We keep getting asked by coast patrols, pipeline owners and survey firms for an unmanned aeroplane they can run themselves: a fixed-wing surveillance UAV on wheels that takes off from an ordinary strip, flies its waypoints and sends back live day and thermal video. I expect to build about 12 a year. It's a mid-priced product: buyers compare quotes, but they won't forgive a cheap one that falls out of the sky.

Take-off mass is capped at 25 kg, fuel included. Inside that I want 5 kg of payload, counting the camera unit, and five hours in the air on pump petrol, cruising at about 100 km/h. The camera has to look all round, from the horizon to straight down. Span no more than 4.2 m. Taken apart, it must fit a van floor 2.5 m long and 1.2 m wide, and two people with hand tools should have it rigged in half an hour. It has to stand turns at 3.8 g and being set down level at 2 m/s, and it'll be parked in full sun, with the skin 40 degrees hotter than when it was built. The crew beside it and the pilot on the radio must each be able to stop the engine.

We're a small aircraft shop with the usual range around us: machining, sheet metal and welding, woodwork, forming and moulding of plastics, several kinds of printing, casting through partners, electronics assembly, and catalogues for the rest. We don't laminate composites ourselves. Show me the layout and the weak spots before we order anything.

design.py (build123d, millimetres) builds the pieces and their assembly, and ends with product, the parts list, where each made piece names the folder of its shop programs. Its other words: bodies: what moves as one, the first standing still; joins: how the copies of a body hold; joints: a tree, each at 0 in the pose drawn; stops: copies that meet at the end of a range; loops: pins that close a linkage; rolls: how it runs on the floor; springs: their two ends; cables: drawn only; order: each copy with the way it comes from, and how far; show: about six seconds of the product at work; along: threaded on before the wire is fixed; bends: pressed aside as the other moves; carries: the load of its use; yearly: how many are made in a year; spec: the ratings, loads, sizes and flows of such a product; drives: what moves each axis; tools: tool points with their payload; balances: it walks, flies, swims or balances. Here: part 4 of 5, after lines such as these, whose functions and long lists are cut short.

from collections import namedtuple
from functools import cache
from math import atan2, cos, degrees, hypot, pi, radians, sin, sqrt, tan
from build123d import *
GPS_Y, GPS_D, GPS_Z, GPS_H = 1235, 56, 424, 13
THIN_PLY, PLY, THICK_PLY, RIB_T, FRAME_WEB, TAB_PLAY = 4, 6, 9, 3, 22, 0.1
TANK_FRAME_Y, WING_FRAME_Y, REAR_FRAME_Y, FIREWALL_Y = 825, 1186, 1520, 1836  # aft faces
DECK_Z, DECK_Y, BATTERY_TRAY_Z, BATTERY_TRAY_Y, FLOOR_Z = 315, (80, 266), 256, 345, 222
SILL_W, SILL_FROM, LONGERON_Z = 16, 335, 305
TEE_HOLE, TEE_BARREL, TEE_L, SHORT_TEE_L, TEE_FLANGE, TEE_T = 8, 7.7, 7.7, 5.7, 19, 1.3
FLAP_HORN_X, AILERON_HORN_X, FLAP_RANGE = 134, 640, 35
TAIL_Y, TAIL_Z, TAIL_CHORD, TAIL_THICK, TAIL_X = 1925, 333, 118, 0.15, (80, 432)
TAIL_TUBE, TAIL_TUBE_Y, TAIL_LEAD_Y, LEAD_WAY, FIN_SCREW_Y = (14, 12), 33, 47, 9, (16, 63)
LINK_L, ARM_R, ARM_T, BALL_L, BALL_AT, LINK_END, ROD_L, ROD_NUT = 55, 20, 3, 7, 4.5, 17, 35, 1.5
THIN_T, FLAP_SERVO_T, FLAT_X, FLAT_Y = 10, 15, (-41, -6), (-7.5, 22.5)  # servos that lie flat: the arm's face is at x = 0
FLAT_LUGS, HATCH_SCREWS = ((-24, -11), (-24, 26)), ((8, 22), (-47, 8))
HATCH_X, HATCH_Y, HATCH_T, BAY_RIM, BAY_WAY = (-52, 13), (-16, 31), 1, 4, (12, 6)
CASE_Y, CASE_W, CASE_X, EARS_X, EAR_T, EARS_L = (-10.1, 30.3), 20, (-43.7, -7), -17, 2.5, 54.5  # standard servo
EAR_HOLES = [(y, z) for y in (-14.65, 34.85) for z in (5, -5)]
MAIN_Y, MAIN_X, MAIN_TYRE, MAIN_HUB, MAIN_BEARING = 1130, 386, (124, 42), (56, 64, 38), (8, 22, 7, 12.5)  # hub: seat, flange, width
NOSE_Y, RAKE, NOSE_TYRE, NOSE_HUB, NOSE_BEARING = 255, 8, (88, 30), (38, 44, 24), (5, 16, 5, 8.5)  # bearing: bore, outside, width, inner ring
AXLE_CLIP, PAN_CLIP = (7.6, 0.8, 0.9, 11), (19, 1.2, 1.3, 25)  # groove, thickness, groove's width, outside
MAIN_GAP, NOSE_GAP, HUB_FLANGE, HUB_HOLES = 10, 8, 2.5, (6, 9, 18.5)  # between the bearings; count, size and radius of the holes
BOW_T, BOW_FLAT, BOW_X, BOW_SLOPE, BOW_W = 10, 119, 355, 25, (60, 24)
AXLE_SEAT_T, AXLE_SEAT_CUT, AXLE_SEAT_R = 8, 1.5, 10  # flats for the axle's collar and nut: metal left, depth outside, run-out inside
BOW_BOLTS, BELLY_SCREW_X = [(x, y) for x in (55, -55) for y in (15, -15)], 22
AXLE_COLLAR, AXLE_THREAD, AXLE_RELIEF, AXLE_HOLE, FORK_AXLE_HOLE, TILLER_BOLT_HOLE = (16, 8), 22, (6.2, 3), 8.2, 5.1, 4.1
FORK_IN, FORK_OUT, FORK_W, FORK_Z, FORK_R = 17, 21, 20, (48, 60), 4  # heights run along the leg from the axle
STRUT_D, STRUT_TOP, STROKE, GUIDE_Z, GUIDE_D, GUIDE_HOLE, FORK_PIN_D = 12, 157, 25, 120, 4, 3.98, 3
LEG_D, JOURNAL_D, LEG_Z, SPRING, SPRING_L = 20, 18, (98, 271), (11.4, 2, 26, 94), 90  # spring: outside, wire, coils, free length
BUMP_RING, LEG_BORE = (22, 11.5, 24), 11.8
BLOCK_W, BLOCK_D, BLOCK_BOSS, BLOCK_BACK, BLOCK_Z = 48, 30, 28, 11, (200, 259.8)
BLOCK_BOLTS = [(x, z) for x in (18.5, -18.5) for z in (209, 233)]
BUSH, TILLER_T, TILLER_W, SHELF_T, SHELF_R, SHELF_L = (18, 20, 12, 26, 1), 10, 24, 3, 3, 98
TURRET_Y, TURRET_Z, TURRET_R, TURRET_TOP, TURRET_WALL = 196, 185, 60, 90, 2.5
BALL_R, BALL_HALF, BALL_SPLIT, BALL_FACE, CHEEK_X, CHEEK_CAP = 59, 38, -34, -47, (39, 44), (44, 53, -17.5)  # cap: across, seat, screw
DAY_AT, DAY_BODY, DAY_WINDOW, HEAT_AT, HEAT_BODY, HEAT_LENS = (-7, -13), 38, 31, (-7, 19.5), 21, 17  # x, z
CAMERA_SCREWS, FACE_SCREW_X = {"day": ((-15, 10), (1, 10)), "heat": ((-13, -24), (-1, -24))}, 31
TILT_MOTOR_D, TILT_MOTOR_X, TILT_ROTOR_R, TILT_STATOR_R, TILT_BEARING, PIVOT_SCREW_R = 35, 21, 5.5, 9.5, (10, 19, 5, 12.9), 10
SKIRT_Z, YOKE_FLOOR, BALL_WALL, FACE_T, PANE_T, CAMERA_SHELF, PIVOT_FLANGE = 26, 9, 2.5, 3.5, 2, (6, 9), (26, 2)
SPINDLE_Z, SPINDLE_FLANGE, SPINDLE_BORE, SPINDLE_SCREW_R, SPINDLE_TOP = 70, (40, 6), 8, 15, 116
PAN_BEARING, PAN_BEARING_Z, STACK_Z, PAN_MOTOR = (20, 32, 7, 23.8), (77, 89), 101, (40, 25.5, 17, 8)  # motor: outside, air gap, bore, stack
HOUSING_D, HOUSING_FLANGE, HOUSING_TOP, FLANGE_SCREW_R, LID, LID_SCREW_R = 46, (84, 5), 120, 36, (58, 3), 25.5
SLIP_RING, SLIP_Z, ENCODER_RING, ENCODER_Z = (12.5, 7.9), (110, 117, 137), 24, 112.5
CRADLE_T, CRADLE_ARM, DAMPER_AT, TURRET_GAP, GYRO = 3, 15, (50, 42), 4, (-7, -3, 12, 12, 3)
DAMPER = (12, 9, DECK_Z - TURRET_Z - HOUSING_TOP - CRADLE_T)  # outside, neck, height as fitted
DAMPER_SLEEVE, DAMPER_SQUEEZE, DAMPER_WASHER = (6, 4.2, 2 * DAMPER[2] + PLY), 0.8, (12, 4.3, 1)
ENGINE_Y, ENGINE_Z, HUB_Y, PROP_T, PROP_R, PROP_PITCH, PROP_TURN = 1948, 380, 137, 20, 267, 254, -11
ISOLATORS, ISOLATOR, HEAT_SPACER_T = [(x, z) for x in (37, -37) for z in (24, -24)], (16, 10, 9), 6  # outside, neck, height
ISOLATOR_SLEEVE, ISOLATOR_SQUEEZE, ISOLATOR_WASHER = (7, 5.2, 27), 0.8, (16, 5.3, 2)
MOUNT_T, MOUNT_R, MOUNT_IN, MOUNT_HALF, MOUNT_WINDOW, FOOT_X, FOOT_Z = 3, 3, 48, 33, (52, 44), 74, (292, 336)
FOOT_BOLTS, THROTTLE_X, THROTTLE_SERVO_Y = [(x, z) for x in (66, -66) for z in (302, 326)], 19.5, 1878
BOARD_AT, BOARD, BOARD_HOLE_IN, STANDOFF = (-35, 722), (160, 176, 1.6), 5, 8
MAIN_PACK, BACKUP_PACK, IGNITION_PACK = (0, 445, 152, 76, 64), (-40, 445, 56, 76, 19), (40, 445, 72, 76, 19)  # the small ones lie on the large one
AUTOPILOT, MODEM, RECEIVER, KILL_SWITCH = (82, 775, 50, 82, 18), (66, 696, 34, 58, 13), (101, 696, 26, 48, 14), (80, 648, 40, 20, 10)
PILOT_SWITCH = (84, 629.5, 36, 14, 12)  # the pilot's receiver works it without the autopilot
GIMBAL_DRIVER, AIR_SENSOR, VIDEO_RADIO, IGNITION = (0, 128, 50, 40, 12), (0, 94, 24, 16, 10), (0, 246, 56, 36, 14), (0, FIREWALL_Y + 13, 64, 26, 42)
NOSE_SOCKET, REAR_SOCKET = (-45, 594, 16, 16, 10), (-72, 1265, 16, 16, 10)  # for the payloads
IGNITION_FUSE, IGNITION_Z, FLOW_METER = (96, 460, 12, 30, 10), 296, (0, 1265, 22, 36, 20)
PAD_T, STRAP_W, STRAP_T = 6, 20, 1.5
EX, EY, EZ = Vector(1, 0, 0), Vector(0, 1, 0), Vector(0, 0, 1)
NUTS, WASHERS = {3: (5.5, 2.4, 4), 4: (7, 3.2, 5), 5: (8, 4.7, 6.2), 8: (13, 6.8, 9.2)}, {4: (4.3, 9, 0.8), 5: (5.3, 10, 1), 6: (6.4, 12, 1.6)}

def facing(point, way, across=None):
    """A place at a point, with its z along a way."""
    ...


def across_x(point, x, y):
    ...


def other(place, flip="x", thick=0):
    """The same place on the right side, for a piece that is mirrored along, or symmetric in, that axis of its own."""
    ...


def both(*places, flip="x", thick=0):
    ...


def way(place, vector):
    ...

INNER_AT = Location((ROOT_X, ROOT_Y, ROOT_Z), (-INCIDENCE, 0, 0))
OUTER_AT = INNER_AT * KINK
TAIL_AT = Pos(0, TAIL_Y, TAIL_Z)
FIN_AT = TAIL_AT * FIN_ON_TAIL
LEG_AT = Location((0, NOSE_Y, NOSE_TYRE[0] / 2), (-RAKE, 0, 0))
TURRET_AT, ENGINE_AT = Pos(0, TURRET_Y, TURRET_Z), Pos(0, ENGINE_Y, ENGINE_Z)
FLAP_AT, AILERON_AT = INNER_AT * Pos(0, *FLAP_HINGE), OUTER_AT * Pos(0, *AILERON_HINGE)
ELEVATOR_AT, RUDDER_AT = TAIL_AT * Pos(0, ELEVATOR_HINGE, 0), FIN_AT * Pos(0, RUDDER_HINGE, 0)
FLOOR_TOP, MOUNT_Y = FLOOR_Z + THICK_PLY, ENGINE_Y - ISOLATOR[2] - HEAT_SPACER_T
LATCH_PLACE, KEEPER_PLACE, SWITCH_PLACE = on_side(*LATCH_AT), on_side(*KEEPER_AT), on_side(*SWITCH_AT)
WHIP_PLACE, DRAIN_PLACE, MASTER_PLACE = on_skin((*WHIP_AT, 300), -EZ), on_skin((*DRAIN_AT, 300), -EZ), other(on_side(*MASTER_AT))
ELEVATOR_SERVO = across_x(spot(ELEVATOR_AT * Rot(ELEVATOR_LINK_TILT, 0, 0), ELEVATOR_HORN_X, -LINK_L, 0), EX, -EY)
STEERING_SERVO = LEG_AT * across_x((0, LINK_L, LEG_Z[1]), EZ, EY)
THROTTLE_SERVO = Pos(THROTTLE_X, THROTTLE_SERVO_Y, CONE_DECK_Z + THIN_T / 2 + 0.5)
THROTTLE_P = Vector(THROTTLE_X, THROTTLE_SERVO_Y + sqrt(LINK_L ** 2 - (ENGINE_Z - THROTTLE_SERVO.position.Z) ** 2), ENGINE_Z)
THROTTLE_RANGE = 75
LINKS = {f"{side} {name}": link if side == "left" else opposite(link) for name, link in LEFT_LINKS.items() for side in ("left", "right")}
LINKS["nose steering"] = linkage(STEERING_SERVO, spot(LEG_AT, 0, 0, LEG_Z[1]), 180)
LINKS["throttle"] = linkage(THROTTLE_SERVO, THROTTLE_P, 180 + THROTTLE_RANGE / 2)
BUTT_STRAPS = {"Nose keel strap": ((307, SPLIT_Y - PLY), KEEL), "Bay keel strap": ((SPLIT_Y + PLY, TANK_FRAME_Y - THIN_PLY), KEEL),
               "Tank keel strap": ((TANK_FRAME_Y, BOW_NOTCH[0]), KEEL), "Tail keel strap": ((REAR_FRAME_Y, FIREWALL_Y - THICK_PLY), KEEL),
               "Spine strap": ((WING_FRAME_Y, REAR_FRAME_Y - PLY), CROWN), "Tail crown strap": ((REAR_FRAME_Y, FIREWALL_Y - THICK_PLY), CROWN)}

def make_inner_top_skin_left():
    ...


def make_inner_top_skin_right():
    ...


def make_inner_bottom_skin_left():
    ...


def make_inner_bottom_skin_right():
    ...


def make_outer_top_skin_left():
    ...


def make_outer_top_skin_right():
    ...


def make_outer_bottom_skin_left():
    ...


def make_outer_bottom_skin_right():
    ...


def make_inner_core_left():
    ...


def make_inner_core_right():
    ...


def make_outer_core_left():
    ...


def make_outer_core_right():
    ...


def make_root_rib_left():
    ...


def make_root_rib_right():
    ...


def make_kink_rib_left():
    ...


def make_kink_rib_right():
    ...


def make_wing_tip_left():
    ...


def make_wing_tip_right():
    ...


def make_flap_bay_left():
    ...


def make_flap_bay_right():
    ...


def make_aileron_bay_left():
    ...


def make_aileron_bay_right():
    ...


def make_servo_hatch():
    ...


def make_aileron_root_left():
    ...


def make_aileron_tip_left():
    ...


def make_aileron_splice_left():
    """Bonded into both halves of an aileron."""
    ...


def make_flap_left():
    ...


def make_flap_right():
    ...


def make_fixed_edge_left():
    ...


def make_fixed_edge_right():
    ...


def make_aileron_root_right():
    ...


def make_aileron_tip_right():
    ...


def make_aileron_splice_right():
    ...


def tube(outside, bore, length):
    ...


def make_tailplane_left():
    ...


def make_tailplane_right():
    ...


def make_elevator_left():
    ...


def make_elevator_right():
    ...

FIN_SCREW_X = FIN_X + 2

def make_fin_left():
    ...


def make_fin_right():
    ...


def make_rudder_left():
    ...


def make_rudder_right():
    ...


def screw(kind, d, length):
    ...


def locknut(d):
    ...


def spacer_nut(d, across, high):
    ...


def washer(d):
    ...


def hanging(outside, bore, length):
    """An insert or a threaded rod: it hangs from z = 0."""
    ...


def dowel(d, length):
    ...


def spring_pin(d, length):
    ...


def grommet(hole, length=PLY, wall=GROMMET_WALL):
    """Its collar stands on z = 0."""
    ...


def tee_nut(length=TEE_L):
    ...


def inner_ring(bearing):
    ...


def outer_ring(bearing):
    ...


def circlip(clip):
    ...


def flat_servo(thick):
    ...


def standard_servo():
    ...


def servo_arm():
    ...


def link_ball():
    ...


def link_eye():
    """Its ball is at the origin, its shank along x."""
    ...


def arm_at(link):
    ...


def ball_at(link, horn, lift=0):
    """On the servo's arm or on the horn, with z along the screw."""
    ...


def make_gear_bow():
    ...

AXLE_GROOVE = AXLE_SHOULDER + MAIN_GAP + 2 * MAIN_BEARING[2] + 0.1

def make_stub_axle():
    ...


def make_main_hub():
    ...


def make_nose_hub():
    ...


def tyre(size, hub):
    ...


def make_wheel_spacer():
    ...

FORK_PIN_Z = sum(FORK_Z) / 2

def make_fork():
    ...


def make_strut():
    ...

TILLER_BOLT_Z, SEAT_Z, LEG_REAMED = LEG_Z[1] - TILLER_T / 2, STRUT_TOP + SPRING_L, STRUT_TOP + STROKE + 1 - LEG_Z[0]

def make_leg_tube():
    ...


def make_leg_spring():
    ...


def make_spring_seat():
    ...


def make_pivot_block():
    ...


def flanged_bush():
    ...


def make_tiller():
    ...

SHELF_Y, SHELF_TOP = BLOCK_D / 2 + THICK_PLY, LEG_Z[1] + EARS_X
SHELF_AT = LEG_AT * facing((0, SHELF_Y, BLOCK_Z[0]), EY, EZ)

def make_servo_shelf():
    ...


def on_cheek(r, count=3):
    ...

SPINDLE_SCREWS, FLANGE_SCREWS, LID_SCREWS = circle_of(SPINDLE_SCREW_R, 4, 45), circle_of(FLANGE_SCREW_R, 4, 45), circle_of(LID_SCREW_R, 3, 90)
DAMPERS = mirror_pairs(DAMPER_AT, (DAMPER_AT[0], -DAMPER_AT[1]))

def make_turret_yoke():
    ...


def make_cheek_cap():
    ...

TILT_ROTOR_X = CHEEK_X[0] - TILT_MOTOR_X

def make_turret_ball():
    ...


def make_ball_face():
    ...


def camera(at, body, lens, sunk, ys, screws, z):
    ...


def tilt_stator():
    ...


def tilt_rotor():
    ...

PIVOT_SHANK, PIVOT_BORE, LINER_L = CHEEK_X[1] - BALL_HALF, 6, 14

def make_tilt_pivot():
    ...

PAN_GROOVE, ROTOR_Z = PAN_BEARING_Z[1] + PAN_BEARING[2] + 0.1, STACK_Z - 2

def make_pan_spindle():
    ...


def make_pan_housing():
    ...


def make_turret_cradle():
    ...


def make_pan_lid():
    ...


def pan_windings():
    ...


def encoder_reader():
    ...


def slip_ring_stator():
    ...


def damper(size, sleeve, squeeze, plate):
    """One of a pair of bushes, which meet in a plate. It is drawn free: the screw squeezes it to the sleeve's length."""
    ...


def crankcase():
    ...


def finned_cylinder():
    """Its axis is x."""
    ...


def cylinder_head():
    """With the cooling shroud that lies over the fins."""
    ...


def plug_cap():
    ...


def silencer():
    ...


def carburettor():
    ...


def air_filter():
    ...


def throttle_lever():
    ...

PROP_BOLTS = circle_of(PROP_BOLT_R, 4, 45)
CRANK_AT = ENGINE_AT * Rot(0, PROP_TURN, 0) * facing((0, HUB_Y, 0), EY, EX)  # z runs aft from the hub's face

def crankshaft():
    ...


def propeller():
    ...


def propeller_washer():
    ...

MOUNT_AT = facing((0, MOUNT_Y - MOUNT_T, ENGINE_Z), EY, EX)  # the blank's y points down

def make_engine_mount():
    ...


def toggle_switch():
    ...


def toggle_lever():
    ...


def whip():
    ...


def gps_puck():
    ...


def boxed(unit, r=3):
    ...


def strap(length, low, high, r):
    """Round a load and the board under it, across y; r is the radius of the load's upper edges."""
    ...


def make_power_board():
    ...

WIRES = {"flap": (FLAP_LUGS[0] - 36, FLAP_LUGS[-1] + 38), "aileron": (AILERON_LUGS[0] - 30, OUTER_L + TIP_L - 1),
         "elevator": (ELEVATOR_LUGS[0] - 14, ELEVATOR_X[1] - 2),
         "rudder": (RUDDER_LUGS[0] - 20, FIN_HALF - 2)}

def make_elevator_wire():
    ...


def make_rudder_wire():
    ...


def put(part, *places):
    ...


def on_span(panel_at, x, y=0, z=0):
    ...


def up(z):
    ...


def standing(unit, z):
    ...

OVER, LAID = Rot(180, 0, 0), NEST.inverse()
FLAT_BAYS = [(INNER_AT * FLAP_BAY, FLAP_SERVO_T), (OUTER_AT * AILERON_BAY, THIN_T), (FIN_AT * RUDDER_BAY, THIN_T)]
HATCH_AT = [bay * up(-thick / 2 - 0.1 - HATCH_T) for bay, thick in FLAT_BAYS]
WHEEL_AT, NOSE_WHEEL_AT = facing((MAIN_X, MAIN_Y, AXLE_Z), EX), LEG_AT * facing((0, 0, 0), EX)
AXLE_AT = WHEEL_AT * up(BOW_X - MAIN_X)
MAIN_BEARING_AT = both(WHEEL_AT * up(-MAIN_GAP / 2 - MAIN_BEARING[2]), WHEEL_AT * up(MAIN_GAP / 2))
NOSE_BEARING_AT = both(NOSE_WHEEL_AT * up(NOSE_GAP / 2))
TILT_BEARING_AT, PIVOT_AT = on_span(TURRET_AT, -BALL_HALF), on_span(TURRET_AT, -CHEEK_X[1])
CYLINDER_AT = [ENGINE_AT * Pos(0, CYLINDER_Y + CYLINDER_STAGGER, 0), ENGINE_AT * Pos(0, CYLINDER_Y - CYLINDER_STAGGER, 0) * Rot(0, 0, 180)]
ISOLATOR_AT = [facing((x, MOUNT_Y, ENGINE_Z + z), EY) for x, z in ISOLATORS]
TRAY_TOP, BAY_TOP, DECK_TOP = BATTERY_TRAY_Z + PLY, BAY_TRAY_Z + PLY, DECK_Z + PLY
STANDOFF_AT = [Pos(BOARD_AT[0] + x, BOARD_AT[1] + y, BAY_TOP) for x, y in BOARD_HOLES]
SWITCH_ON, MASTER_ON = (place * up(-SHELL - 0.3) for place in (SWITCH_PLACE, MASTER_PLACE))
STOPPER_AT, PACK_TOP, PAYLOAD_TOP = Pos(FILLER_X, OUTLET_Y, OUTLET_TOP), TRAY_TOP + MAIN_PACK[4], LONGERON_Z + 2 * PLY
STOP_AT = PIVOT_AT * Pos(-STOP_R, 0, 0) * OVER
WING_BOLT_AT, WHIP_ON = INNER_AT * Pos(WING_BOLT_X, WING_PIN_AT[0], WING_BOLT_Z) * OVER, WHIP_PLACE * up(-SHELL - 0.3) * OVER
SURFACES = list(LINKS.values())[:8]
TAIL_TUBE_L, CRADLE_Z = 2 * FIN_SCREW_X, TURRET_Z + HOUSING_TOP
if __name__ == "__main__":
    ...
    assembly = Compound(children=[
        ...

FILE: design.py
        INNER_AT * make_root_rib_left(),  # Root rib left-1
        INNER_AT * make_kink_rib_left(),  # Kink rib left-1
        INNER_AT * make_inner_core_left(),  # Inner core left-1
        INNER_AT * make_inner_top_skin_left(),  # Inner top skin left-1
        INNER_AT * make_inner_bottom_skin_left(),  # Inner bottom skin left-1
        INNER_AT * make_flap_bay_left(),  # Flap bay left-1
        FLAP_AT * LAID * make_flap_left(),  # Flap left-1
        OUTER_AT * make_outer_core_left(),  # Outer core left-1
        OUTER_AT * make_outer_top_skin_left(),  # Outer top skin left-1
        OUTER_AT * make_outer_bottom_skin_left(),  # Outer bottom skin left-1
        OUTER_AT * make_aileron_bay_left(),  # Aileron bay left-1
        OUTER_AT * LAID * make_fixed_edge_left(),  # Fixed edge left-1
        OUTER_AT * make_wing_tip_left(),  # Wing tip left-1
        AILERON_AT * make_aileron_root_left(),  # Aileron root left-1
        AILERON_AT * make_aileron_splice_left(),  # Aileron splice left-1
        AILERON_AT * make_aileron_tip_left(),  # Aileron tip left-1
        other(INNER_AT) * make_root_rib_right(),  # Root rib right-1
        other(INNER_AT) * make_kink_rib_right(),  # Kink rib right-1
        other(INNER_AT) * make_inner_core_right(),  # Inner core right-1
        other(INNER_AT) * make_inner_top_skin_right(),  # Inner top skin right-1
        other(INNER_AT) * make_inner_bottom_skin_right(),  # Inner bottom skin right-1
        other(INNER_AT) * make_flap_bay_right(),  # Flap bay right-1
        other(FLAP_AT) * LAID * make_flap_right(),  # Flap right-1
        other(OUTER_AT) * make_outer_core_right(),  # Outer core right-1
        other(OUTER_AT) * make_outer_top_skin_right(),  # Outer top skin right-1
        other(OUTER_AT) * make_outer_bottom_skin_right(),  # Outer bottom skin right-1
        other(OUTER_AT) * make_aileron_bay_right(),  # Aileron bay right-1
        other(OUTER_AT) * LAID * make_fixed_edge_right(),  # Fixed edge right-1
        other(OUTER_AT) * make_wing_tip_right(),  # Wing tip right-1
        other(AILERON_AT) * make_aileron_root_right(),  # Aileron root right-1
        other(AILERON_AT) * make_aileron_splice_right(),  # Aileron splice right-1
        other(AILERON_AT) * make_aileron_tip_right(),  # Aileron tip right-1

        on_span(TAIL_AT, -TAIL_TUBE_L / 2, TAIL_TUBE_Y) * tube(*TAIL_TUBE, TAIL_TUBE_L),  # Tail tube-1
        TAIL_AT * make_tailplane_left(),  # Tailplane left-1
        ELEVATOR_AT * make_elevator_left(),  # Elevator left-1
        FIN_AT * LAID * make_fin_left(),  # Fin left-1
        RUDDER_AT * LAID * make_rudder_left(),  # Rudder left-1
        TAIL_AT * make_tailplane_right(),  # Tailplane right-1
        ELEVATOR_AT * make_elevator_right(),  # Elevator right-1
        other(FIN_AT) * LAID * make_fin_right(),  # Fin right-1
        other(RUDDER_AT) * LAID * make_rudder_right(),  # Rudder right-1
        *put(make_elevator_wire(), *both(on_span(ELEVATOR_AT, WIRES["elevator"][0]))),  # Elevator wire
        *put(make_rudder_wire(), *both(on_span(RUDDER_AT, WIRES["rudder"][0]))),  # Rudder wire
        *put(hanging(4, 3, 4), *both(*(on_span(TAIL_AT, TAIL_X[1], y) for y in FIN_SCREW_Y))),  # Fin insert
        *put(screw("ISO4762", 3, 20), *both(*(on_span(TAIL_AT, FIN_SCREW_X, y) for y in FIN_SCREW_Y))),  # Fin screw

        *put(flat_servo(FLAP_SERVO_T), *both(FLAT_BAYS[0][0], flip="z")),  # Flap servo
        *put(flat_servo(THIN_T), *both(FLAT_BAYS[1][0], flip="z")),  # Aileron servo
        *put(standard_servo(), *both(ELEVATOR_SERVO, flip="z")),  # Elevator servo
        *put(flat_servo(THIN_T), *both(FLAT_BAYS[2][0], flip="z")),  # Rudder servo
        STEERING_SERVO * standard_servo(),  # Steering servo-1
        THROTTLE_SERVO * flat_servo(THIN_T),  # Throttle servo-1
        *put(servo_arm(), *map(arm_at, SURFACES[0:2])),  # Flap servo arm
        *put(servo_arm(), *map(arm_at, SURFACES[2:4])),  # Aileron servo arm
        *put(servo_arm(), *map(arm_at, SURFACES[4:6])),  # Elevator servo arm
        *put(servo_arm(), *map(arm_at, SURFACES[6:8])),  # Rudder servo arm
        arm_at(LINKS["nose steering"]) * servo_arm(),  # Steering servo arm-1
        arm_at(LINKS["throttle"]) * servo_arm(),  # Throttle servo arm-1
        *put(screw("TAPPING", 2.2, 6.5), *(p for bay, _ in FLAT_BAYS for p in both(*(bay * Pos(x, y, -1) * OVER for x, y in FLAT_LUGS)))),  # Servo screw
        *put(screw("TAPPING", 2.2, 6.5), *(THROTTLE_SERVO * Pos(x, y, 1) for x, y in FLAT_LUGS)),  # Throttle servo screw
        *put(screw("TAPPING", 2.9, 9.5), *both(*(on_span(ELEVATOR_SERVO, EARS_X + EAR_T, y, z) for y, z in EAR_HOLES))),  # Elevator servo screw
        *put(screw("ISO7380", 3, 8), *(on_span(STEERING_SERVO, EARS_X + EAR_T, y, z) for y, z in EAR_HOLES)),  # Steering servo screw
        *put(make_servo_hatch(), *(p for at in HATCH_AT for p in both(at, flip="z", thick=HATCH_T))),  # Servo hatch
        *put(screw("TAPPING", 2.2, 6.5), *(p for at in HATCH_AT for p in both(*(at * Pos(x, y, 0) * OVER for x, y in HATCH_SCREWS)))),  # Hatch screw
        *put(link_ball(), *(ball_at(link, horn) for horn in (False, True) for link in LINKS.values())),  # Link ball
        *put(link_eye(), *(ball_at(link, horn, BALL_AT) for horn in (False, True) for link in LINKS.values())),  # Link eye
        *put(hanging(3, 0, ROD_L), *(on_span(ball_at(link, False, BALL_AT), (LINK_L + ROD_L) / 2) for link in LINKS.values())),  # Pushrod
        *put(spacer_nut(3, NUTS[3][0], ROD_NUT), *(on_span(ball_at(link, horn, BALL_AT), LINK_END) for horn in (False, True) for link in LINKS.values())),  # Pushrod nut
        *put(screw("ISO7380", 3, 10), *(ball_at(link, False, BALL_L) for link in LINKS.values()), ball_at(LINKS["throttle"], True, BALL_L)),  # Arm screw, thread lock
        *put(screw("ISO7380", 3, 16), *(ball_at(link, True, BALL_L) for link in [*SURFACES, LINKS["nose steering"]])),  # Horn screw
        *put(locknut(3), *(ball_at(link, True, -ARM_T) * OVER for link in SURFACES)),  # Horn nut

        Pos(0, MAIN_Y, FLOOR_Z - BOW_T) * make_gear_bow(),  # Gear bow-1
        *put(tee_nut(), *(Pos(x, MAIN_Y + y, FLOOR_TOP) for x, y in BOW_BOLTS)),  # Bow nut
        *put(screw("ISO7380", 6, 20), *(Pos(x, MAIN_Y + y, FLOOR_Z - BOW_T) * OVER for x, y in BOW_BOLTS)),  # Bow bolt
        *put(make_stub_axle(), *both(AXLE_AT)),  # Stub axle
        *put(locknut(8), *both(AXLE_AT * up(-AXLE_SEAT_T) * OVER)),  # Axle nut
        *put(circlip(AXLE_CLIP), *both(AXLE_AT * up(AXLE_GROOVE))),  # Axle clip
        *put(inner_ring(MAIN_BEARING), *MAIN_BEARING_AT),  # Main bearing inner
        *put(outer_ring(MAIN_BEARING), *MAIN_BEARING_AT),  # Main bearing outer
        *put(make_main_hub(), *both(WHEEL_AT)),  # Main hub
        *put(tyre(MAIN_TYRE, MAIN_HUB), *both(WHEEL_AT)),  # Main tyre
        LEG_AT * make_pivot_block(),  # Pivot block-1
        *put(flanged_bush(), LEG_AT * up(BLOCK_Z[0]) * OVER, LEG_AT * up(BLOCK_Z[1])),  # Leg bush
        *put(screw("ISO4762", 5, 20), *(LEG_AT * facing((x, SHELF_Y + SHELF_T, z), EY) for x, z in BLOCK_BOLTS)),  # Block bolt
        SHELF_AT * make_servo_shelf(),  # Servo shelf-1
        LEG_AT * make_leg_tube(),  # Leg tube-1
        LEG_AT * up(STRUT_TOP) * make_leg_spring(),  # Leg spring-1
        LEG_AT * make_spring_seat(),  # Spring seat-1
        LEG_AT * make_tiller(),  # Tiller-1
        LEG_AT * facing((0, TILLER_W / 2, TILLER_BOLT_Z), EY) * screw("ISO4762", 4, 30),  # Tiller bolt-1
        LEG_AT * facing((0, -TILLER_W / 2, TILLER_BOLT_Z), -EY) * locknut(4),  # Tiller nut-1
        LEG_AT * make_strut(),  # Strut-1
        LEG_AT * facing((0, -LEG_D / 2, GUIDE_Z), EY) * dowel(GUIDE_D, LEG_D),  # Guide pin-1
        LEG_AT * make_fork(),  # Fork-1
        LEG_AT * up(FORK_Z[1]) * tube(*BUMP_RING),  # Bump ring-1
        LEG_AT * facing((0, FORK_W / 2, FORK_PIN_Z), EY, EX) * spring_pin(FORK_PIN_D, FORK_W),  # Fork pin-1
        NOSE_WHEEL_AT * up(FORK_OUT) * screw("ISO4762", 5, 50),  # Nose axle-1
        NOSE_WHEEL_AT * up(-FORK_OUT) * OVER * locknut(5),  # Nose axle nut-1
        *put(make_wheel_spacer(), *(NOSE_WHEEL_AT * up(z) for z in (-NOSE_GAP / 2, FORK_IN - NOSE_GAP, -FORK_IN))),  # Wheel spacer
        *put(inner_ring(NOSE_BEARING), *NOSE_BEARING_AT),  # Nose bearing inner
        *put(outer_ring(NOSE_BEARING), *NOSE_BEARING_AT),  # Nose bearing outer

        NOSE_WHEEL_AT * make_nose_hub(),  # Nose hub-1
        NOSE_WHEEL_AT * tyre(NOSE_TYRE, NOSE_HUB),  # Nose tyre-1

        TURRET_AT * make_pan_housing(),  # Pan housing-1
        TURRET_AT * make_pan_spindle(),  # Pan spindle-1
        *put(inner_ring(PAN_BEARING), *(TURRET_AT * up(z) for z in PAN_BEARING_Z)),  # Pan bearing inner
        *put(outer_ring(PAN_BEARING), *(TURRET_AT * up(z) for z in PAN_BEARING_Z)),  # Pan bearing outer
        TURRET_AT * up(PAN_GROOVE) * circlip(PAN_CLIP),  # Pan clip-1
        TURRET_AT * up(STACK_Z) * tube(PAN_MOTOR[0], PAN_MOTOR[1], PAN_MOTOR[3]),  # Pan stator-1
        TURRET_AT * up(STACK_Z) * pan_windings(),  # Pan windings-1
        TURRET_AT * up(ROTOR_Z) * tube(PAN_MOTOR[1] - 0.8, PAN_MOTOR[2], PAN_MOTOR[3] + 4),  # Pan rotor-1
        TURRET_AT * up(ENCODER_Z) * tube(ENCODER_RING, PAN_MOTOR[2], 3),  # Pan encoder ring-1
        TURRET_AT * encoder_reader(),  # Pan encoder reader-1
        TURRET_AT * make_pan_lid(),  # Pan lid-1
        *put(screw("ISO7380", 3, 8), *(TURRET_AT * Pos(x, y, HOUSING_TOP + LID[1]) for x, y in LID_SCREWS)),  # Lid screw
        TURRET_AT * slip_ring_stator(),  # Slip ring stator-1
        TURRET_AT * up(SLIP_Z[0]) * tube(SLIP_RING[1], 0, SLIP_Z[2] - SLIP_Z[0] - 4.1),  # Slip ring rotor-1
        Pos(0, TURRET_Y, CRADLE_Z) * make_turret_cradle(),  # Turret cradle-1
        *put(screw("ISO7380", 4, 8), *(Pos(x, TURRET_Y + y, CRADLE_Z + CRADLE_T) for x, y in FLANGE_SCREWS)),  # Cradle screw
        *put(damper(DAMPER, DAMPER_SLEEVE, DAMPER_SQUEEZE, PLY), *(Pos(x, TURRET_Y + y, 0) * p for p in (up(DECK_Z) * OVER, up(DECK_TOP)) for x, y in DAMPERS)),  # Turret damper
        *put(tube(*DAMPER_SLEEVE), *(Pos(x, TURRET_Y + y, DECK_Z - DAMPER[2]) for x, y in DAMPERS)),  # Damper sleeve
        *put(tube(*DAMPER_WASHER), *(Pos(x, TURRET_Y + y, DECK_TOP + DAMPER[2]) for x, y in DAMPERS)),  # Damper washer
        *put(screw("ISO4762", 4, 30), *(Pos(x, TURRET_Y + y, DECK_TOP + DAMPER[2] + DAMPER_WASHER[2]) for x, y in DAMPERS)),  # Damper screw
        *put(locknut(4), *(Pos(x, TURRET_Y + y, CRADLE_Z) * OVER for x, y in DAMPERS)),  # Damper nut
        TURRET_AT * make_turret_yoke(),  # Turret yoke-1
        *put(screw("ISO4762", 3, 10), *(TURRET_AT * Pos(x, y, SPINDLE_Z - 5) * OVER for x, y in SPINDLE_SCREWS)),  # Yoke screw
        *put(make_cheek_cap(), *both(TURRET_AT, flip="y")),  # Cheek cap
        *put(screw("TAPPING", 2.9, 9.5), *both(on_span(TURRET_AT, CHEEK_CAP[1] + 1.5, 0, CHEEK_CAP[2]))),  # Cap screw
        PIVOT_AT * make_tilt_pivot(),  # Tilt pivot-1
        *put(hanging(4, 3, 4), *(PIVOT_AT * Pos(y, z, 0) * OVER for y, z in on_cheek(PIVOT_SCREW_R)), STOP_AT),  # Pivot insert
        STOP_AT * screw("ISO7380", 3, 8),  # Stop screw-1
        *put(screw("ISO7380", 3, 6), *(PIVOT_AT * Pos(y, z, -PIVOT_FLANGE[1]) * OVER for y, z in on_cheek(PIVOT_SCREW_R))),  # Pivot screw
        PIVOT_AT * up(-PIVOT_FLANGE[1]) * OVER * grommet(PIVOT_BORE, LINER_L, 1),  # Cable bush-1
        TILT_BEARING_AT * inner_ring(TILT_BEARING),  # Tilt bearing inner-1
        TILT_BEARING_AT * outer_ring(TILT_BEARING),  # Tilt bearing outer-1
        TURRET_AT * tilt_stator(),  # Tilt stator-1
        TURRET_AT * tilt_rotor(),  # Tilt rotor-1
        *put(screw("ISO4762", 3, 10), *(on_span(TURRET_AT, CHEEK_X[1], y, z) for y, z in on_cheek(TILT_STATOR_R))),  # Stator screw
        *put(screw("ISO7380", 3, 8), *(on_span(TURRET_AT, TILT_ROTOR_X - 3, y, z) * OVER for y, z in on_cheek(TILT_ROTOR_R))),  # Rotor screw
        TURRET_AT * make_turret_ball(),  # Turret ball-1
        TURRET_AT * make_ball_face(),  # Ball face-1
        *put(screw("TAPPING", 2.9, 13), *both(TURRET_AT * facing((FACE_SCREW_X, BALL_SPLIT - 4, 0), -EY))),  # Face screw
        TURRET_AT * facing((DAY_AT[0], BALL_FACE, DAY_AT[1]), EY) * tube(DAY_WINDOW, 0, PANE_T),  # Day window-1
        TURRET_AT * camera(DAY_AT, DAY_BODY, DAY_WINDOW - 3, FACE_T + 0.5, (-32, 24), CAMERA_SCREWS["day"], CAMERA_SHELF[0]),  # Day camera-1
        TURRET_AT * camera(HEAT_AT, HEAT_BODY, HEAT_LENS, 0.5, (-32, -12), CAMERA_SCREWS["heat"], CAMERA_SHELF[1]),  # Thermal camera-1
        TURRET_AT * standing(GYRO, CAMERA_SHELF[1]) * boxed(GYRO, 1),  # Turret gyro-1
        *put(screw("ISO7380", 3, 8), *(TURRET_AT * Pos(x, y, CAMERA_SHELF[1]) for x, y in CAMERA_SCREWS["day"])),  # Day camera screw
        *put(screw("ISO10642", 3, 8), *(TURRET_AT * Pos(x, y, CAMERA_SHELF[0] + 0.05) * OVER for x, y in CAMERA_SCREWS["heat"])),  # Thermal camera screw

        MOUNT_AT * make_engine_mount(),  # Engine mount-1
        *put(tee_nut(), *(facing((x, FIREWALL_Y - THICK_PLY, z), -EY) for x, z in FOOT_BOLTS)),  # Firewall nut
        *put(screw("ISO4762", 6, 16), *(facing((x, FIREWALL_Y + MOUNT_T, z), EY) for x, z in FOOT_BOLTS)),  # Mount bolt
        *put(damper(ISOLATOR, ISOLATOR_SLEEVE, ISOLATOR_SQUEEZE, MOUNT_T), *ISOLATOR_AT, *(p * up(-MOUNT_T) * OVER for p in ISOLATOR_AT)),  # Isolator bush
        *put(tube(*ISOLATOR_SLEEVE), *(p * up(-MOUNT_T - ISOLATOR[2]) for p in ISOLATOR_AT)),  # Isolator sleeve
        *put(tube(ISOLATOR[0], ISOLATOR_SLEEVE[0] + 0.2, HEAT_SPACER_T), *(p * up(ISOLATOR[2]) for p in ISOLATOR_AT)),  # Insulating spacer
        *put(tube(*ISOLATOR_WASHER), *(p * up(-MOUNT_T - ISOLATOR[2]) * OVER for p in ISOLATOR_AT)),  # Isolator washer
        *put(screw("ISO4762", 5, 40), *(p * up(-MOUNT_T - ISOLATOR[2] - ISOLATOR_WASHER[2]) * OVER for p in ISOLATOR_AT)),  # Engine bolt
        ENGINE_AT * crankcase(),  # Crankcase-1
        *put(finned_cylinder(), *CYLINDER_AT),  # Cylinder
        *put(cylinder_head(), *CYLINDER_AT),  # Cylinder head
        *put(plug_cap(), *CYLINDER_AT),  # Plug cap
        *put(silencer(), CYLINDER_AT[0], CYLINDER_AT[1] * OVER),  # Silencer
        ENGINE_AT * carburettor(),  # Carburettor-1
        ENGINE_AT * air_filter(),  # Air filter-1
        across_x(THROTTLE_P, EX, LINKS["throttle"].arm) * throttle_lever(),  # Throttle lever-1
        CRANK_AT * crankshaft(),  # Crankshaft-1
        CRANK_AT * propeller(),  # Propeller-1
        CRANK_AT * up(PROP_T) * propeller_washer(),  # Propeller washer-1
        *put(screw("ISO4762", 5, 35), *(CRANK_AT * Pos(x, y, PROP_T + 4) for x, y in PROP_BOLTS)),  # Propeller bolt

        standing(MAIN_PACK, TRAY_TOP) * boxed(MAIN_PACK, 4),  # Main battery-1
        standing(BACKUP_PACK, PACK_TOP) * boxed(BACKUP_PACK, 4),  # Backup battery-1
        standing(IGNITION_PACK, PACK_TOP) * boxed(IGNITION_PACK, 4),  # Ignition battery-1
        *put(strap(MAIN_PACK[3], BATTERY_TRAY_Z, PACK_TOP + BACKUP_PACK[4], 4), *(standing(pack, 0) for pack in (BACKUP_PACK, IGNITION_PACK))),  # Battery strap
        Pos(*BOARD_AT, BAY_TOP + STANDOFF) * make_power_board(),  # Power board-1
        *put(spacer_nut(3, 5.5, STANDOFF), *STANDOFF_AT),  # Standoff
        *put(screw("ISO7380", 3, 10), *(p * up(-PLY) * OVER for p in STANDOFF_AT)),  # Standoff screw
        *put(screw("ISO7380", 3, 5), *(p * up(STANDOFF + BOARD[2]) for p in STANDOFF_AT)),  # Board screw
        standing(AUTOPILOT, BAY_TOP) * boxed((*AUTOPILOT[:4], PAD_T)),  # Autopilot pad-1
        standing(AUTOPILOT, BAY_TOP + PAD_T) * boxed(AUTOPILOT),  # Autopilot-1
        standing(MODEM, BAY_TOP) * boxed(MODEM),  # Command radio-1
        standing(RECEIVER, BAY_TOP) * boxed(RECEIVER),  # Pilot receiver-1
        standing(KILL_SWITCH, BAY_TOP) * boxed(KILL_SWITCH),  # Remote kill switch-1
        standing(PILOT_SWITCH, BAY_TOP) * boxed(PILOT_SWITCH),  # Pilot kill switch-1
        standing(VIDEO_RADIO, DECK_TOP) * boxed(VIDEO_RADIO),  # Video radio-1
        standing(GIMBAL_DRIVER, DECK_TOP) * boxed(GIMBAL_DRIVER),  # Gimbal driver-1
        standing(AIR_SENSOR, DECK_TOP) * boxed(AIR_SENSOR),  # Airspeed sensor-1
        standing(IGNITION, IGNITION_Z) * boxed(IGNITION),  # Ignition module-1
        standing(IGNITION_FUSE, TRAY_TOP) * boxed(IGNITION_FUSE),  # Ignition fuse-1
        standing(FLOW_METER, PAYLOAD_TOP) * boxed(FLOW_METER),  # Fuel flow meter-1
        *put(boxed(NOSE_SOCKET), standing(NOSE_SOCKET, TRAY_TOP), standing(REAR_SOCKET, LONGERON_Z + PLY) * OVER),  # Payload socket
        Pos(0, GPS_Y, GPS_Z + 1) * gps_puck(),  # Satellite aerial-1
        WHIP_PLACE * whip(),  # Whip aerial-1
        WHIP_ON * washer(6),  # Whip washer-1
        WHIP_ON * up(WASHERS[6][2]) * spacer_nut(6, 10, 3),  # Whip nut-1
        SWITCH_ON * toggle_switch(),  # Ignition switch-1
        SWITCH_ON * toggle_lever(),  # Ignition switch lever-1
        MASTER_ON * toggle_switch(),  # Master switch-1
        MASTER_ON * toggle_lever(),  # Master switch lever-1
        *put(spacer_nut(6, 10, 3), SWITCH_PLACE, MASTER_PLACE),  # Switch nut
    ])


# ================================================================ product
def made(material, finish, *names, **words):
    return {name: {"folder": name.lower().replace(" ", "_"), "material": material, "finish": finish, **words} for name in names}


def handed(*names):
    return [f"{name} {side}" for name in names for side in ("left", "right")]


def standard(size, *names, **words):
    return {name: {"bought": size, **words} for name in names}


def unit(sold_as, material, finish, grams, *threads):
    return {"bought": sold_as, "material": material, "finish": finish, "grams": grams, **({"threads": list(threads)} if threads else {})}


def thread(d, a, b, male=False, pitch=None):
    return {"male": male, "d": d, "pitch": pitch or {3: 0.5, 4: 0.7, 5: 0.8, 6: 1, 8: 1.25}[d], "from": list(a), "to": list(b)}


def xyz(v):
    return [round(c, 4) for c in v]


def one(*names):
    return [f"{name}-1" for name in names]


def some(name, count, lot=0):
    """A run of copies: the first lot of that count, the second, and so on."""
    return [f"{name}-{lot * count + k + 1}" for k in range(count)]


def glued(first, *others, how="glue"):
    return [[first, copy, how] for copy in others]


def step(copies, heading=None, travel=40):
    return {"put": [copies] if isinstance(copies, str) else copies, **({"from": xyz(heading), "travel": travel} if heading is not None else {})}


def each(copies, places, travel=30):
    """Screws and nuts that go in one by one, each along its own axis."""
    return [step(copy, way(place, EZ), travel) for copy, place in zip(copies, places)]


def group(name, *steps):
    return {"group": name, "steps": list(steps)}


def flip(v, k):
    """A point or a way of the left side (0) on the right one (1)."""
    return Vector(-v.X if k else v.X, v.Y, v.Z)


SIDES = list(enumerate(("left", "right")))
GREY, BLACK, PLYWOOD, ALLOY = "#d6d7d9 paint", "black plastic", "birch", "aluminium 6061-T6"
ENGINE = "two-stroke petrol aero motor, opposed twin engine, 50 cc, 3.5 kW at 8000 rpm, with silencers, carburettor and Hall speed sensor"
FLAP_SERVO = "wing servo 15 mm, digital, metal gears, potentiometer, 7.4 V 2.5 A, 2 N m, with alloy arm"
THIN_SERVO = "wing servo 10 mm, digital, metal gears, potentiometer, 7.4 V 1.5 A, 1.1 N m, with alloy arm"
STANDARD_SERVO = "servo 40 x 20, digital, metal gears, potentiometer, 7.4 V 2.6 A, 2 N m, with alloy arm"
PAN_TORQUER = "frameless brushless motor kit 40 x 8, bore 17, 12 V 2.7 A, 0.1 N m"
TILT_TORQUER = "brushless gimbal motor 35 x 21, 12 V 1 A, 0.1 N m, with 14-bit magnetic encoder"
PAN_ENCODER = "magnetic encoder ring and reader 24, bore 17, absolute 14 bit"
SLIP, BALL_LINK = "capsule slip ring 12.5 mm, 12 ways, 2 A", "ball link M3, nylon eye with steel ball"
LATCH, MASTER = "over-centre draw latch 60 x 14 with M4 stud", "miniature toggle switch with M6 bush, two poles, on-off, 3 A"
TOGGLE, ROOT_PLUG = "miniature toggle switch with M6 bush, on-off, 3 A", "wing connector, 6 ways, keyed, 10 A"
SERVOS = {"Flap": (FLAP_SERVO, 40, 2), "Aileron": (THIN_SERVO, 26, 1.1), "Elevator": (STANDARD_SERVO, 58, 2), "Rudder": (THIN_SERVO, 26, 1.1),
          "Steering": (STANDARD_SERVO, 58, 2), "Throttle": (THIN_SERVO, 26, 1.1)}  # as sold, grams, N m
ARM_THREAD, ARM_SCREW = thread(3, (0, ARM_R, 0), (-ARM_T, ARM_R, 0)), "Arm screw, thread lock"

PIECES = {
    **made("ASA", GREY, *handed("Rear shell", "Nose shell", "Inner top skin", "Inner bottom skin", "Outer top skin", "Outer bottom skin"),
           "Dome", "Spine hatch", "Belly hatch"),
    **made("PA12", GREY, "Nose cap", "Tail cone", "Aerial base", "Belly cover",
           *handed("Vent", "Root fairing", "Kink rib", "Flap", "Fixed edge", "Wing tip", "Aileron root", "Aileron tip",
                                                                                      "Tailplane", "Elevator", "Fin", "Rudder")),
    **made("HDPE", "white plastic", "Fuel tank"), **made("foam", "#e8e0c8 plastic", *handed("Inner core", "Outer core")),
    **made("PA12", "white plastic", "Tail ring", "Spine rim", "Belly rim", "Filler well", "Hinge bracket", *BUTT_STRAPS,
           *handed("Front lug", "Rear lug", "Root rib", "Flap bay", "Aileron bay", "Aileron splice")),
    **made("PA12", "black paint", "Turret yoke", "Cheek cap", "Turret ball", "Ball face", "Pan lid"),
    **made("PA12", "#e8c800 paint", "Filler cover"), **made("PA12", "#e81408 paint", "Probe cover"),
    **made("fabric", "#e0dc20 plastic", "Streamer"), **made("ABS", "#d6d7d9 plastic", "Servo hatch"),
    **made("plywood", PLYWOOD, "Turret deck", "Gear frame", "Battery tray", "Nose end frame", "Bay frame",
           "Avionics tray", "Tank frame", "Wing frame", "Rear frame", "Firewall", "Floor",
           "Girder", "Nose sill", "Bay sill", "Longeron", "Payload tray", "Inner rear spar", "Outer rear spar"),
    **made("stainless spring steel 301", "stainless steel", "Flap wire", "Aileron wire", "Elevator wire", "Rudder wire"),
    **made("alloy steel 42CrMo4", "blackened steel", *handed("Kink tube")),
    **made(ALLOY, "aluminium", "Pivot block", "Spring seat", "Tiller", "Wheel spacer", "Pan housing", "Pan spindle", "Tilt pivot", "Wing pin"),
    **made(ALLOY, "black anodised aluminium", "Main hub", "Nose hub", "Fork", "Leg tube"),
    **made("aluminium 5052-H32", "aluminium", "Servo shelf", "Engine mount", "Turret cradle"),
    **made("aluminium 7075-T6", "#8a8890 paint", "Gear bow"), **made("stainless steel 303", "stainless steel", "Strut"),
    **made("alloy steel 42CrMo4", "zinc steel", "Stub axle", threads=[thread(8, (0, 0, -3), (0, 0, -AXLE_THREAD), True)]),
    **made("spring steel", "steel", "Leg spring"), **made("FR4", "green", "Power board"),

    # Screws in tee nuts, inserts and tapped metal are set with thread lock; it cracks ASA, so those of dome, hatches and filler cover have a nylon patch
    **standard("TAPPING 2.2x6.5", "Servo screw", "Throttle servo screw", "Hatch screw"), **standard("ISO7380 M3x6", "Pivot screw"),
    **standard("TAPPING 2.9x13", "Face screw", finish="blackened steel"),
    **standard("TAPPING 2.9x9.5", "Elevator servo screw"), **standard("TAPPING 2.9x9.5", "Cap screw", finish="blackened steel"),
    **standard("ISO7380 M3x5", "Board screw"),
    **standard("ISO7380 M3x8", "Steering servo screw", "Lid screw", "Rotor screw", "Day camera screw", "Stop screw", "Rim screw"),
    **standard("ISO7380 M3x10", ARM_SCREW, "Standoff screw", "Filler cover screw"), **standard("ISO7380 M3x16", "Horn screw"),
    **standard("ISO7380 M4x10", "Dome screw", finish="blackened steel"),
    **standard("ISO7380 M4x10", "Cone screw"), **standard("ISO7380 M4x12", "Belly screw"), **standard("ISO7380 M4x8", "Cradle screw"),
    **standard("ISO7380 M5x16", "Wing bolt"), **standard("ISO10642 M3x8", "Thermal camera screw"),
    **standard("ISO4762 M3x10", "Yoke screw", "Stator screw"), **standard("ISO4762 M3x20", "Fin screw"), **standard("ISO4762 M5x40", "Engine bolt"),
    **standard("ISO4762 M4x30", "Tiller bolt", "Damper screw"), **standard("ISO4762 M5x20", "Block bolt"),
    **standard("ISO4762 M5x35", "Propeller bolt"),
    **standard("ISO4762 M5x50", "Nose axle"), **standard("ISO4762 M6x16", "Module bolt", "Mount bolt"),
    **standard("ISO7380 M6x20", "Bow bolt"), **standard("ROD M3x35", "Pushrod"),
    **standard("ISO10511 M3", "Horn nut"), **standard("ISO10511 M4", "Latch nut", "Damper nut", "Tiller nut"),
    **standard("ISO7040 M5", "Nose axle nut"), **standard("ORING 5.5x1.5", "Probe cover ring"),
    **standard("ISO7040 M8", "Axle nut"), **standard("ISO4035 M6x0.75", "Whip nut", "Switch nut"), **standard("ISO2338 3x35", "Kink pin"),
    **standard("ISO7089 M6", "Module washer", "Whip washer"), **standard("DIN137 M5", "Wing bolt washer"), **standard("ISO4035 M3", "Pushrod nut"),
    **standard("INSERT M4x6", "Dome insert", "Cone insert"), **standard("INSERT M3x6", "Filler cover insert", "Rim insert"),
    **standard("INSERT M3x4", "Fin insert", "Pivot insert"), **standard("ISO2338 4x20", "Guide pin"),
    "Fork pin": unit("slotted spring pin ISO 8752 3 x 20, heavy duty, 6.32 kN", "spring steel", "oiled spring steel", 0.66),
    "Damper washer": unit("large or penny washer ISO7093 M4, 12 x 1, zinc steel", "mild steel", "zinc steel", 0.8),
    "Damper sleeve": unit("brass spacer sleeve 6 x 4.2 x 20", "brass", "brass", 2.4),
    "Large grommet": unit("rubber sleeve grommet for a 17 mm hole, bore 14", "rubber NBR", "black rubber", 0.9),
    "Small grommet": unit("rubber sleeve grommet for a 13 mm hole, bore 10", "rubber NBR", "black rubber", 0.7),
    "Neck seal": unit("rubber sleeve grommet for a 40 mm hole, bore 29", "rubber NBR", "black rubber", 4),
    "Bump ring": unit("microcellular polyurethane bump stop 22 x 24, bore 11.5", "foam", "#d8b860 plastic", 4),
    "Tank pad": unit("self-adhesive rubber sponge pad 120 x 30 x 4", "rubber NBR", "black rubber", 3),
    **{name: unit("tee nut M6 x 7, four prongs, steel", "mild steel", "zinc steel", 3.4, thread(6, (0, 0, -SHORT_TEE_L), (0, 0, TEE_T)))
       for name in ("Tongue nut", "Nose payload nut", "Rear payload nut")},
    **{f"{name} bearing {ring}": {"bought": f"BEARING {size}"} for name, size in (("Main", 608), ("Nose", 625), ("Pan", 6804), ("Tilt", 6800))
       for ring in ("inner", "outer")},
    **{name: unit("tee nut M6 x 9, four prongs, steel", "mild steel", "zinc steel", 3.8, thread(6, (0, 0, -TEE_L), (0, 0, TEE_T)))
       for name in ("Module nut", "Bow nut", "Firewall nut")},
    "Standoff": unit("brass pillar M3 x 8, tapped through, 5.5 across flats", "brass", "brass", 1.4, thread(3, (0, 0, 0), (0, 0, STANDOFF))),
    "Axle clip": unit("circlip for an 8 mm shaft, groove 7.6 x 0.9", "spring steel", "blackened steel", 0.2),
    "Pan clip": unit("circlip for a 20 mm shaft, groove 19 x 1.3", "spring steel", "blackened steel", 1.3),
    "Leg bush": unit("flanged plain bush 18 x 20 x 12, flange 26, plastic", "filled pa6 with solid lubricant", "dark grey plastic", 1.4),
    "Wing sleeve": unit("carbon fibre tube 28 x 25.2 x 50", "carbon fibre", BLACK, 9),
    "Inner spar": unit("carbon fibre tube 28 x 25.2 x 440", "carbon fibre", BLACK, 80),
    "Wing joiner": unit("carbon fibre tube 25 x 19 x 935", "carbon fibre", BLACK, 301),
    "Joiner buffer": unit("self-adhesive sponge ring 24.5 x 19 x 5", "foam", "dark grey plastic", 0.2),
    "Tail tube": unit("carbon fibre tube 14 x 12 x 896", "carbon fibre", BLACK, 57),
    "Outer spar": unit("tapered carbon fibre boom 21.8 to 8 x 1258", "carbon fibre", BLACK, 110),
    "Main tyre": unit("foam-cored rubber tyre 124 x 42 for a 56 mm rim", "rubber", "black rubber", 130),
    "Nose tyre": unit("foam-cored rubber tyre 88 x 30 for a 38 mm rim", "rubber", "black rubber", 50),
    "Latch base": unit(LATCH, "stainless steel", "stainless steel", 6, thread(4, (0, 0, 0), (0, 0, -10), True)),
    "Latch lever": unit(LATCH, "stainless steel", "stainless steel", 8),
    "Latch keeper": unit("latch keeper button with M4 stud", "stainless steel", "stainless steel", 3, thread(4, (0, 0, 0), (0, 0, -10), True)),
    "Filler cap": unit("petrol-proof expanding filler plug 24, vented", "rubber NBR", "black rubber", 14),
    "Tank stopper": unit("petrol-proof expanding tank stopper 24 with brass elbow", "rubber NBR", "black rubber", 14),
    "Fuel pickup": unit("weighted fuel pickup 14 x 22 with sintered filter", "brass", "brass", 16),
    "Pitot probe": unit("pitot-static probe 6 x 180", "aluminium", "aluminium", 12),
    "Link ball": unit(BALL_LINK, "steel", "steel", 0.7), "Link eye": unit(BALL_LINK, "nylon", BLACK, 0.5, thread(3, (7, 0, 0), (LINK_END, 0, 0))),
    **{f"{name} servo": unit(sold_as, "aluminium", BLACK, grams) for name, (sold_as, grams, _) in SERVOS.items()},
    **{f"{name} servo arm": unit(sold_as, "aluminium", "aluminium", 3, ARM_THREAD) for name, (sold_as, _, _) in SERVOS.items()},

    "Pan stator": unit(PAN_TORQUER, "laminated silicon steel", "steel", 29.5), "Pan windings": unit(PAN_TORQUER, "copper, potted", "copper", 30),
    "Pan rotor": unit(PAN_TORQUER, "steel ring with neodymium magnets", "nickel", 22.4),
    "Pan encoder ring": unit(PAN_ENCODER, "steel", "blackened steel", 4), "Pan encoder reader": unit(PAN_ENCODER, "plastic", BLACK, 1),
    "Slip ring stator": unit(SLIP, "plastic", BLACK, 6), "Slip ring rotor": unit(SLIP, "plastic", BLACK, 2),
    "Tilt stator": unit(TILT_TORQUER, "aluminium", "black anodised aluminium", 42,
                        *(thread(3, (CHEEK_X[0], y, z), (CHEEK_X[0] - 7, y, z)) for y, z in on_cheek(TILT_STATOR_R))),
    "Tilt rotor": unit(TILT_TORQUER, "aluminium", "black anodised aluminium", 28,
                       *(thread(3, (TILT_ROTOR_X, y, z), (TILT_ROTOR_X + 6, y, z)) for y, z in on_cheek(TILT_ROTOR_R))),
    "Turret damper": unit("stepped silicone gel damper bush 12 x 7.8, neck 9 x 3, bore 6, 2.2 N/mm", "silicone", "blue plastic", 0.9),
    "Day camera": unit("zoom block camera 10 x, 1080p, 6 to 12 V, 3 W", "aluminium", BLACK, 120,
                       *(thread(3, (x, y, CAMERA_SHELF[0]), (x, y, CAMERA_SHELF[0] - 6)) for x, y in CAMERA_SCREWS["day"])),
    "Thermal camera": unit("thermal camera core 640 x 512 with weatherproof germanium lens, 1 W", "aluminium", BLACK, 28,
                           *(thread(3, (x, y, CAMERA_SHELF[1]), (x, y, CAMERA_SHELF[1] + 6)) for x, y in CAMERA_SCREWS["heat"])),
    "Turret gyro": unit("three-axis gyro and accelerometer module for gimbal drivers, 12 x 12", "plastic", BLACK, 1),
    "Day window": unit("coated glass window 31 x 2", "glass", "clear", 4),
    "Cable bush": unit("rubber sleeve grommet for a 6 mm hole, bore 4, 14 long", "rubber NBR", "black rubber", 0.4),

    "Crankcase": unit(ENGINE, "aluminium", "#1c2038 paint", 430, *(thread(5, (x, 0, z), (x, 12, z)) for x, z in ISOLATORS)),
    "Crankshaft": unit(ENGINE, "steel", "steel", 380, *(thread(5, (x, y, 0), (x, y, -14)) for x, y in PROP_BOLTS)),
    "Cylinder": unit(ENGINE, "aluminium", "#14141c paint", 210), "Cylinder head": unit(ENGINE, "aluminium", "#c0180c paint", 70),
    "Plug cap": unit(ENGINE, "steel", "#9db4dc paint", 28),
    "Silencer": unit(ENGINE, "aluminium", "#501410 paint", 70), "Carburettor": unit(ENGINE, "aluminium", "#28306c paint", 110),
    "Air filter": unit(ENGINE, "foam", "#0c0c14 plastic", 20),
    "Throttle lever": unit(ENGINE, "brass", "brass", 5, ARM_THREAD),
    "Propeller washer": unit("propeller washer 42 x 4, 4 holes on 29", "aluminium", "aluminium", 13),
    "Propeller": unit("two-blade wooden pusher propeller 21 x 10, varnished", "beech", "#a8600c paint", 110),
    "Isolator bush": unit("stepped anti-vibration bush 16 x 9.8, neck 10 x 1.5, bore 7, silicone 45 Shore A", "silicone", "#b03018 plastic", 2),
    "Isolator sleeve": unit("stainless spacer sleeve 7 x 5.2 x 27", "stainless steel", "stainless steel", 3.7),
    "Insulating spacer": unit("phenolic insulating spacer 16 x 7.2 x 6", "phenolic laminate", "#704020 plastic", 1.3),
    "Isolator washer": unit("thick washer 16 x 5.3 x 2, zinc steel", "mild steel", "zinc steel", 2.8),

    "Main battery": unit("lithium-ion battery 14.4 V 25 Ah, 40 A, with protection board, thermistor and XT60 plug", "lithium cells", "blue plastic", 1450),
    "Backup battery": unit("lithium-ion battery 10.8 V 3 Ah, 20 A, with protection board, thermistor and XT30 plug",
                           "lithium cells", "blue plastic", 150),
    "Ignition battery": unit("lithium-ion battery 7.2 V 7 Ah with protection board, thermistor and servo plug", "lithium cells", "blue plastic", 200),
    "Battery strap": unit("hook-and-loop strap 20 x 400", "fabric", BLACK, 9), "Tank strap": unit("hook-and-loop strap 20 x 700", "fabric", BLACK, 15),
    "Fuel flow meter": unit("turbine fuel flow meter for petrol, 0.1 to 6 l/h, with 3 mm hose nipples, 5 V", "plastic", BLACK, 18),
    "Autopilot": unit("autopilot flight controller with gyros, accelerometers and barometer, 5 V 3 W", "plastic", "#e06010 plastic", 75),
    "Payload socket": unit("latching power socket in a surface housing, two poles, keyed, 5 A", "plastic", BLACK, 3),
    "Autopilot pad": unit("self-adhesive damping foam pad 50 x 82 x 6", "foam", "dark grey plastic", 3),
    "Command radio": unit("telemetry modem 900 MHz with aerial, 5 V 4 W", "aluminium", "aluminium", 35),
    "Pilot receiver": unit("radio control receiver 2.4 GHz, 5 V 0.5 W", "plastic", BLACK, 15),
    "Remote kill switch": unit("optically isolated ignition kill switch, 7.4 V 3 A, with voltage and speed telemetry", "plastic", BLACK, 14),
    "Pilot kill switch": unit("radio control relay switch, contact closed at rest, 5 V, contact 3 A", "plastic", BLACK, 12),
    "Video radio": unit("video transmitter 2.3 GHz, 7 to 16 V, 8 W", "aluminium", "aluminium", 70),
    "Gimbal driver": unit("two-axis brushless gimbal driver, 8 to 25 V 10 A, with gyro and encoder inputs", "plastic", BLACK, 28),
    "Airspeed sensor": unit("differential pressure sensor, 5 V", "plastic", BLACK, 5),
    "Ignition module": unit("twin capacitor-discharge ignition, 7.4 V 0.8 A", "aluminium", "aluminium", 150),
    "Ignition fuse": unit("in-line holder with mini blade fuse 3 A", "plastic", BLACK, 6),
    "Satellite aerial": unit("satellite receiver and compass puck 56, 5 V", "plastic", "white plastic", 40),
    "Whip aerial": unit("whip aerial 100 mm with M6 bulkhead stud", "plastic", BLACK, 15, thread(6, (0, 0, 0), (0, 0, -9), True, 0.75)),
    "Ignition switch": unit(TOGGLE, "brass", "nickel plated", 3.4, thread(6, (0, 0, 0.5), (0, 0, 9), True, 0.75)),
    "Ignition switch lever": unit(TOGGLE, "brass", "chrome", 0.9),
    "Master switch": unit(MASTER, "brass", "nickel plated", 4.5, thread(6, (0, 0, 0.5), (0, 0, 9), True, 0.75)),
    "Master switch lever": unit(MASTER, "brass", "chrome", 0.9),
    "Root socket": unit(ROOT_PLUG, "plastic", "green plastic", 3), "Root plug": unit(ROOT_PLUG, "plastic", "green plastic", 3),
}

# ---- what moves
RANGES = {"flap": [0, FLAP_RANGE], "aileron": [-20, 15], "elevator": [-20, 20], "rudder": [-25, 25], "steering": [-25, 25],
          "throttle": [0, THROTTLE_RANGE]}  # trailing edge down is positive
BODIES = {
    "airframe": one("Rear shell right"),
    **{f"{side} {name.lower()}": one(f"{name} {side}") for name in ("Flap", "Elevator", "Rudder") for _, side in SIDES},
    **{f"{side} aileron": one(*(f"Aileron {part} {side}" for part in ("root", "splice", "tip"))) for _, side in SIDES},
    "nose steering": one("Leg tube", "Leg spring", "Spring seat", "Tiller", "Tiller bolt", "Tiller nut"), "throttle": one("Throttle lever"),
    "nose strut": one("Strut", "Guide pin", "Fork", "Fork pin", "Bump ring", "Nose axle", "Nose axle nut")
    + some("Wheel spacer", 3) + some("Nose bearing inner", 2),
    "nose wheel": one("Nose hub", "Nose tyre") + some("Nose bearing outer", 2),
    **{f"{side} wheel": some("Main hub", 1, k) + some("Main tyre", 1, k) + some("Main bearing outer", 2, k) for k, side in SIDES},
    "turret pan": one("Pan spindle", "Pan clip", "Pan rotor", "Pan encoder ring", "Slip ring rotor", "Turret yoke", "Tilt pivot",
                      "Cable bush", "Tilt bearing inner", "Tilt stator") + some("Pan bearing inner", 2)
    + some("Yoke screw", 4) + some("Cheek cap", 2) + some("Cap screw", 2) + some("Pivot insert", 4)
    + one("Stop screw") + some("Pivot screw", 3) + some("Stator screw", 3),
    "turret tilt": one("Turret ball", "Ball face", "Tilt rotor", "Tilt bearing outer", "Day window", "Day camera", "Thermal camera", "Turret gyro")
    + some("Rotor screw", 3)
    + some("Face screw", 2) + some("Day camera screw", 2) + some("Thermal camera screw", 2),
    "propeller": one("Crankshaft", "Propeller", "Propeller washer") + some("Propeller bolt", 4),
    "probe cover": one("Probe cover", "Probe cover ring", "Streamer"), "ignition switch": one("Ignition switch lever"),
    "master switch": one("Master switch lever"), **{f"{side} latch": some("Latch lever", 1, k) for k, side in SIDES}}


def joint(name, at, axis, on="airframe", kind="hinge", **words):
    return {"name": name, "type": kind, "on": on, "moves": name, "at": xyz(at), "axis": xyz(axis), **words}


JOINTS, LOOPS, DRIVES, PUSHRODS = [], [], [], {}

for n, (name, link) in enumerate(LINKS.items(), 1):
    kind, m = name.split()[-1], n + len(LINKS)
    case, arm = (f"{kind.title()} servo{part}-{2 if 'right' in name else 1}" for part in ("", " arm"))
    axis = link.axis if link.axis.Z - link.axis.X > 0 else -link.axis
    arm_ball, horn_ball = (ball_at(link, horn, BALL_AT).position for horn in (False, True))
    horn_screw, nut = f"{ARM_SCREW}-{n + 1}" if kind == "throttle" else f"Horn screw-{n}", [f"Horn nut-{n}"] if link in SURFACES else []
    BODIES[name] += [f"Link ball-{m}", horn_screw, *nut]
    BODIES |= {f"{name} servo": [arm, f"Link ball-{n}", f"{ARM_SCREW}-{n}"],
               f"{name} pushrod": [f"Pushrod-{n}", *(f"{part}-{end}" for part in ("Pushrod nut", "Link eye") for end in (n, m))]}
    JOINTS += [joint(name, link.pivot, axis, range=RANGES[kind]), joint(f"{name} servo", link.servo, axis),
               joint(f"{name} pushrod", arm_ball, axis, f"{name} servo")]
    LOOPS.append({"between": [f"{name} pushrod", name], "at": xyz(horn_ball), "axis": xyz(axis)})
    DRIVES.append({"joint": name, "by": [case, arm], "rated": SERVOS[kind.title()][2] / 2, "peak": SERVOS[kind.title()][2], "speed": 350})
    run = (link.pivot - link.servo).normalized()
    laid = step(f"@{name} pushrod", link.axis, 12)
    if kind == "steering":  # it goes forward through the gear frame's window
        laid = {"put": laid["put"], "path": [xyz(v) for v in (link.axis * 5, run * -35, link.axis * 120)]}
    PUSHRODS[name] = [group(f"{name} pushrod", step(f"Pushrod-{n}"), step(f"Pushrod nut-{n}", -run, 15), step(f"Pushrod nut-{m}", run, 15),
                            step([f"Link eye-{n}", f"Link ball-{n}"], -run, 15), step([f"Link eye-{m}", f"Link ball-{m}"], run, 15)),
                      laid, step([f"{ARM_SCREW}-{n}", horn_screw], link.axis, 17),
                      *(step(c, -link.axis, 8) for c in nut)]

LEG_WAY, LEG_AFT = way(LEG_AT, EZ), way(LEG_AT, EY)
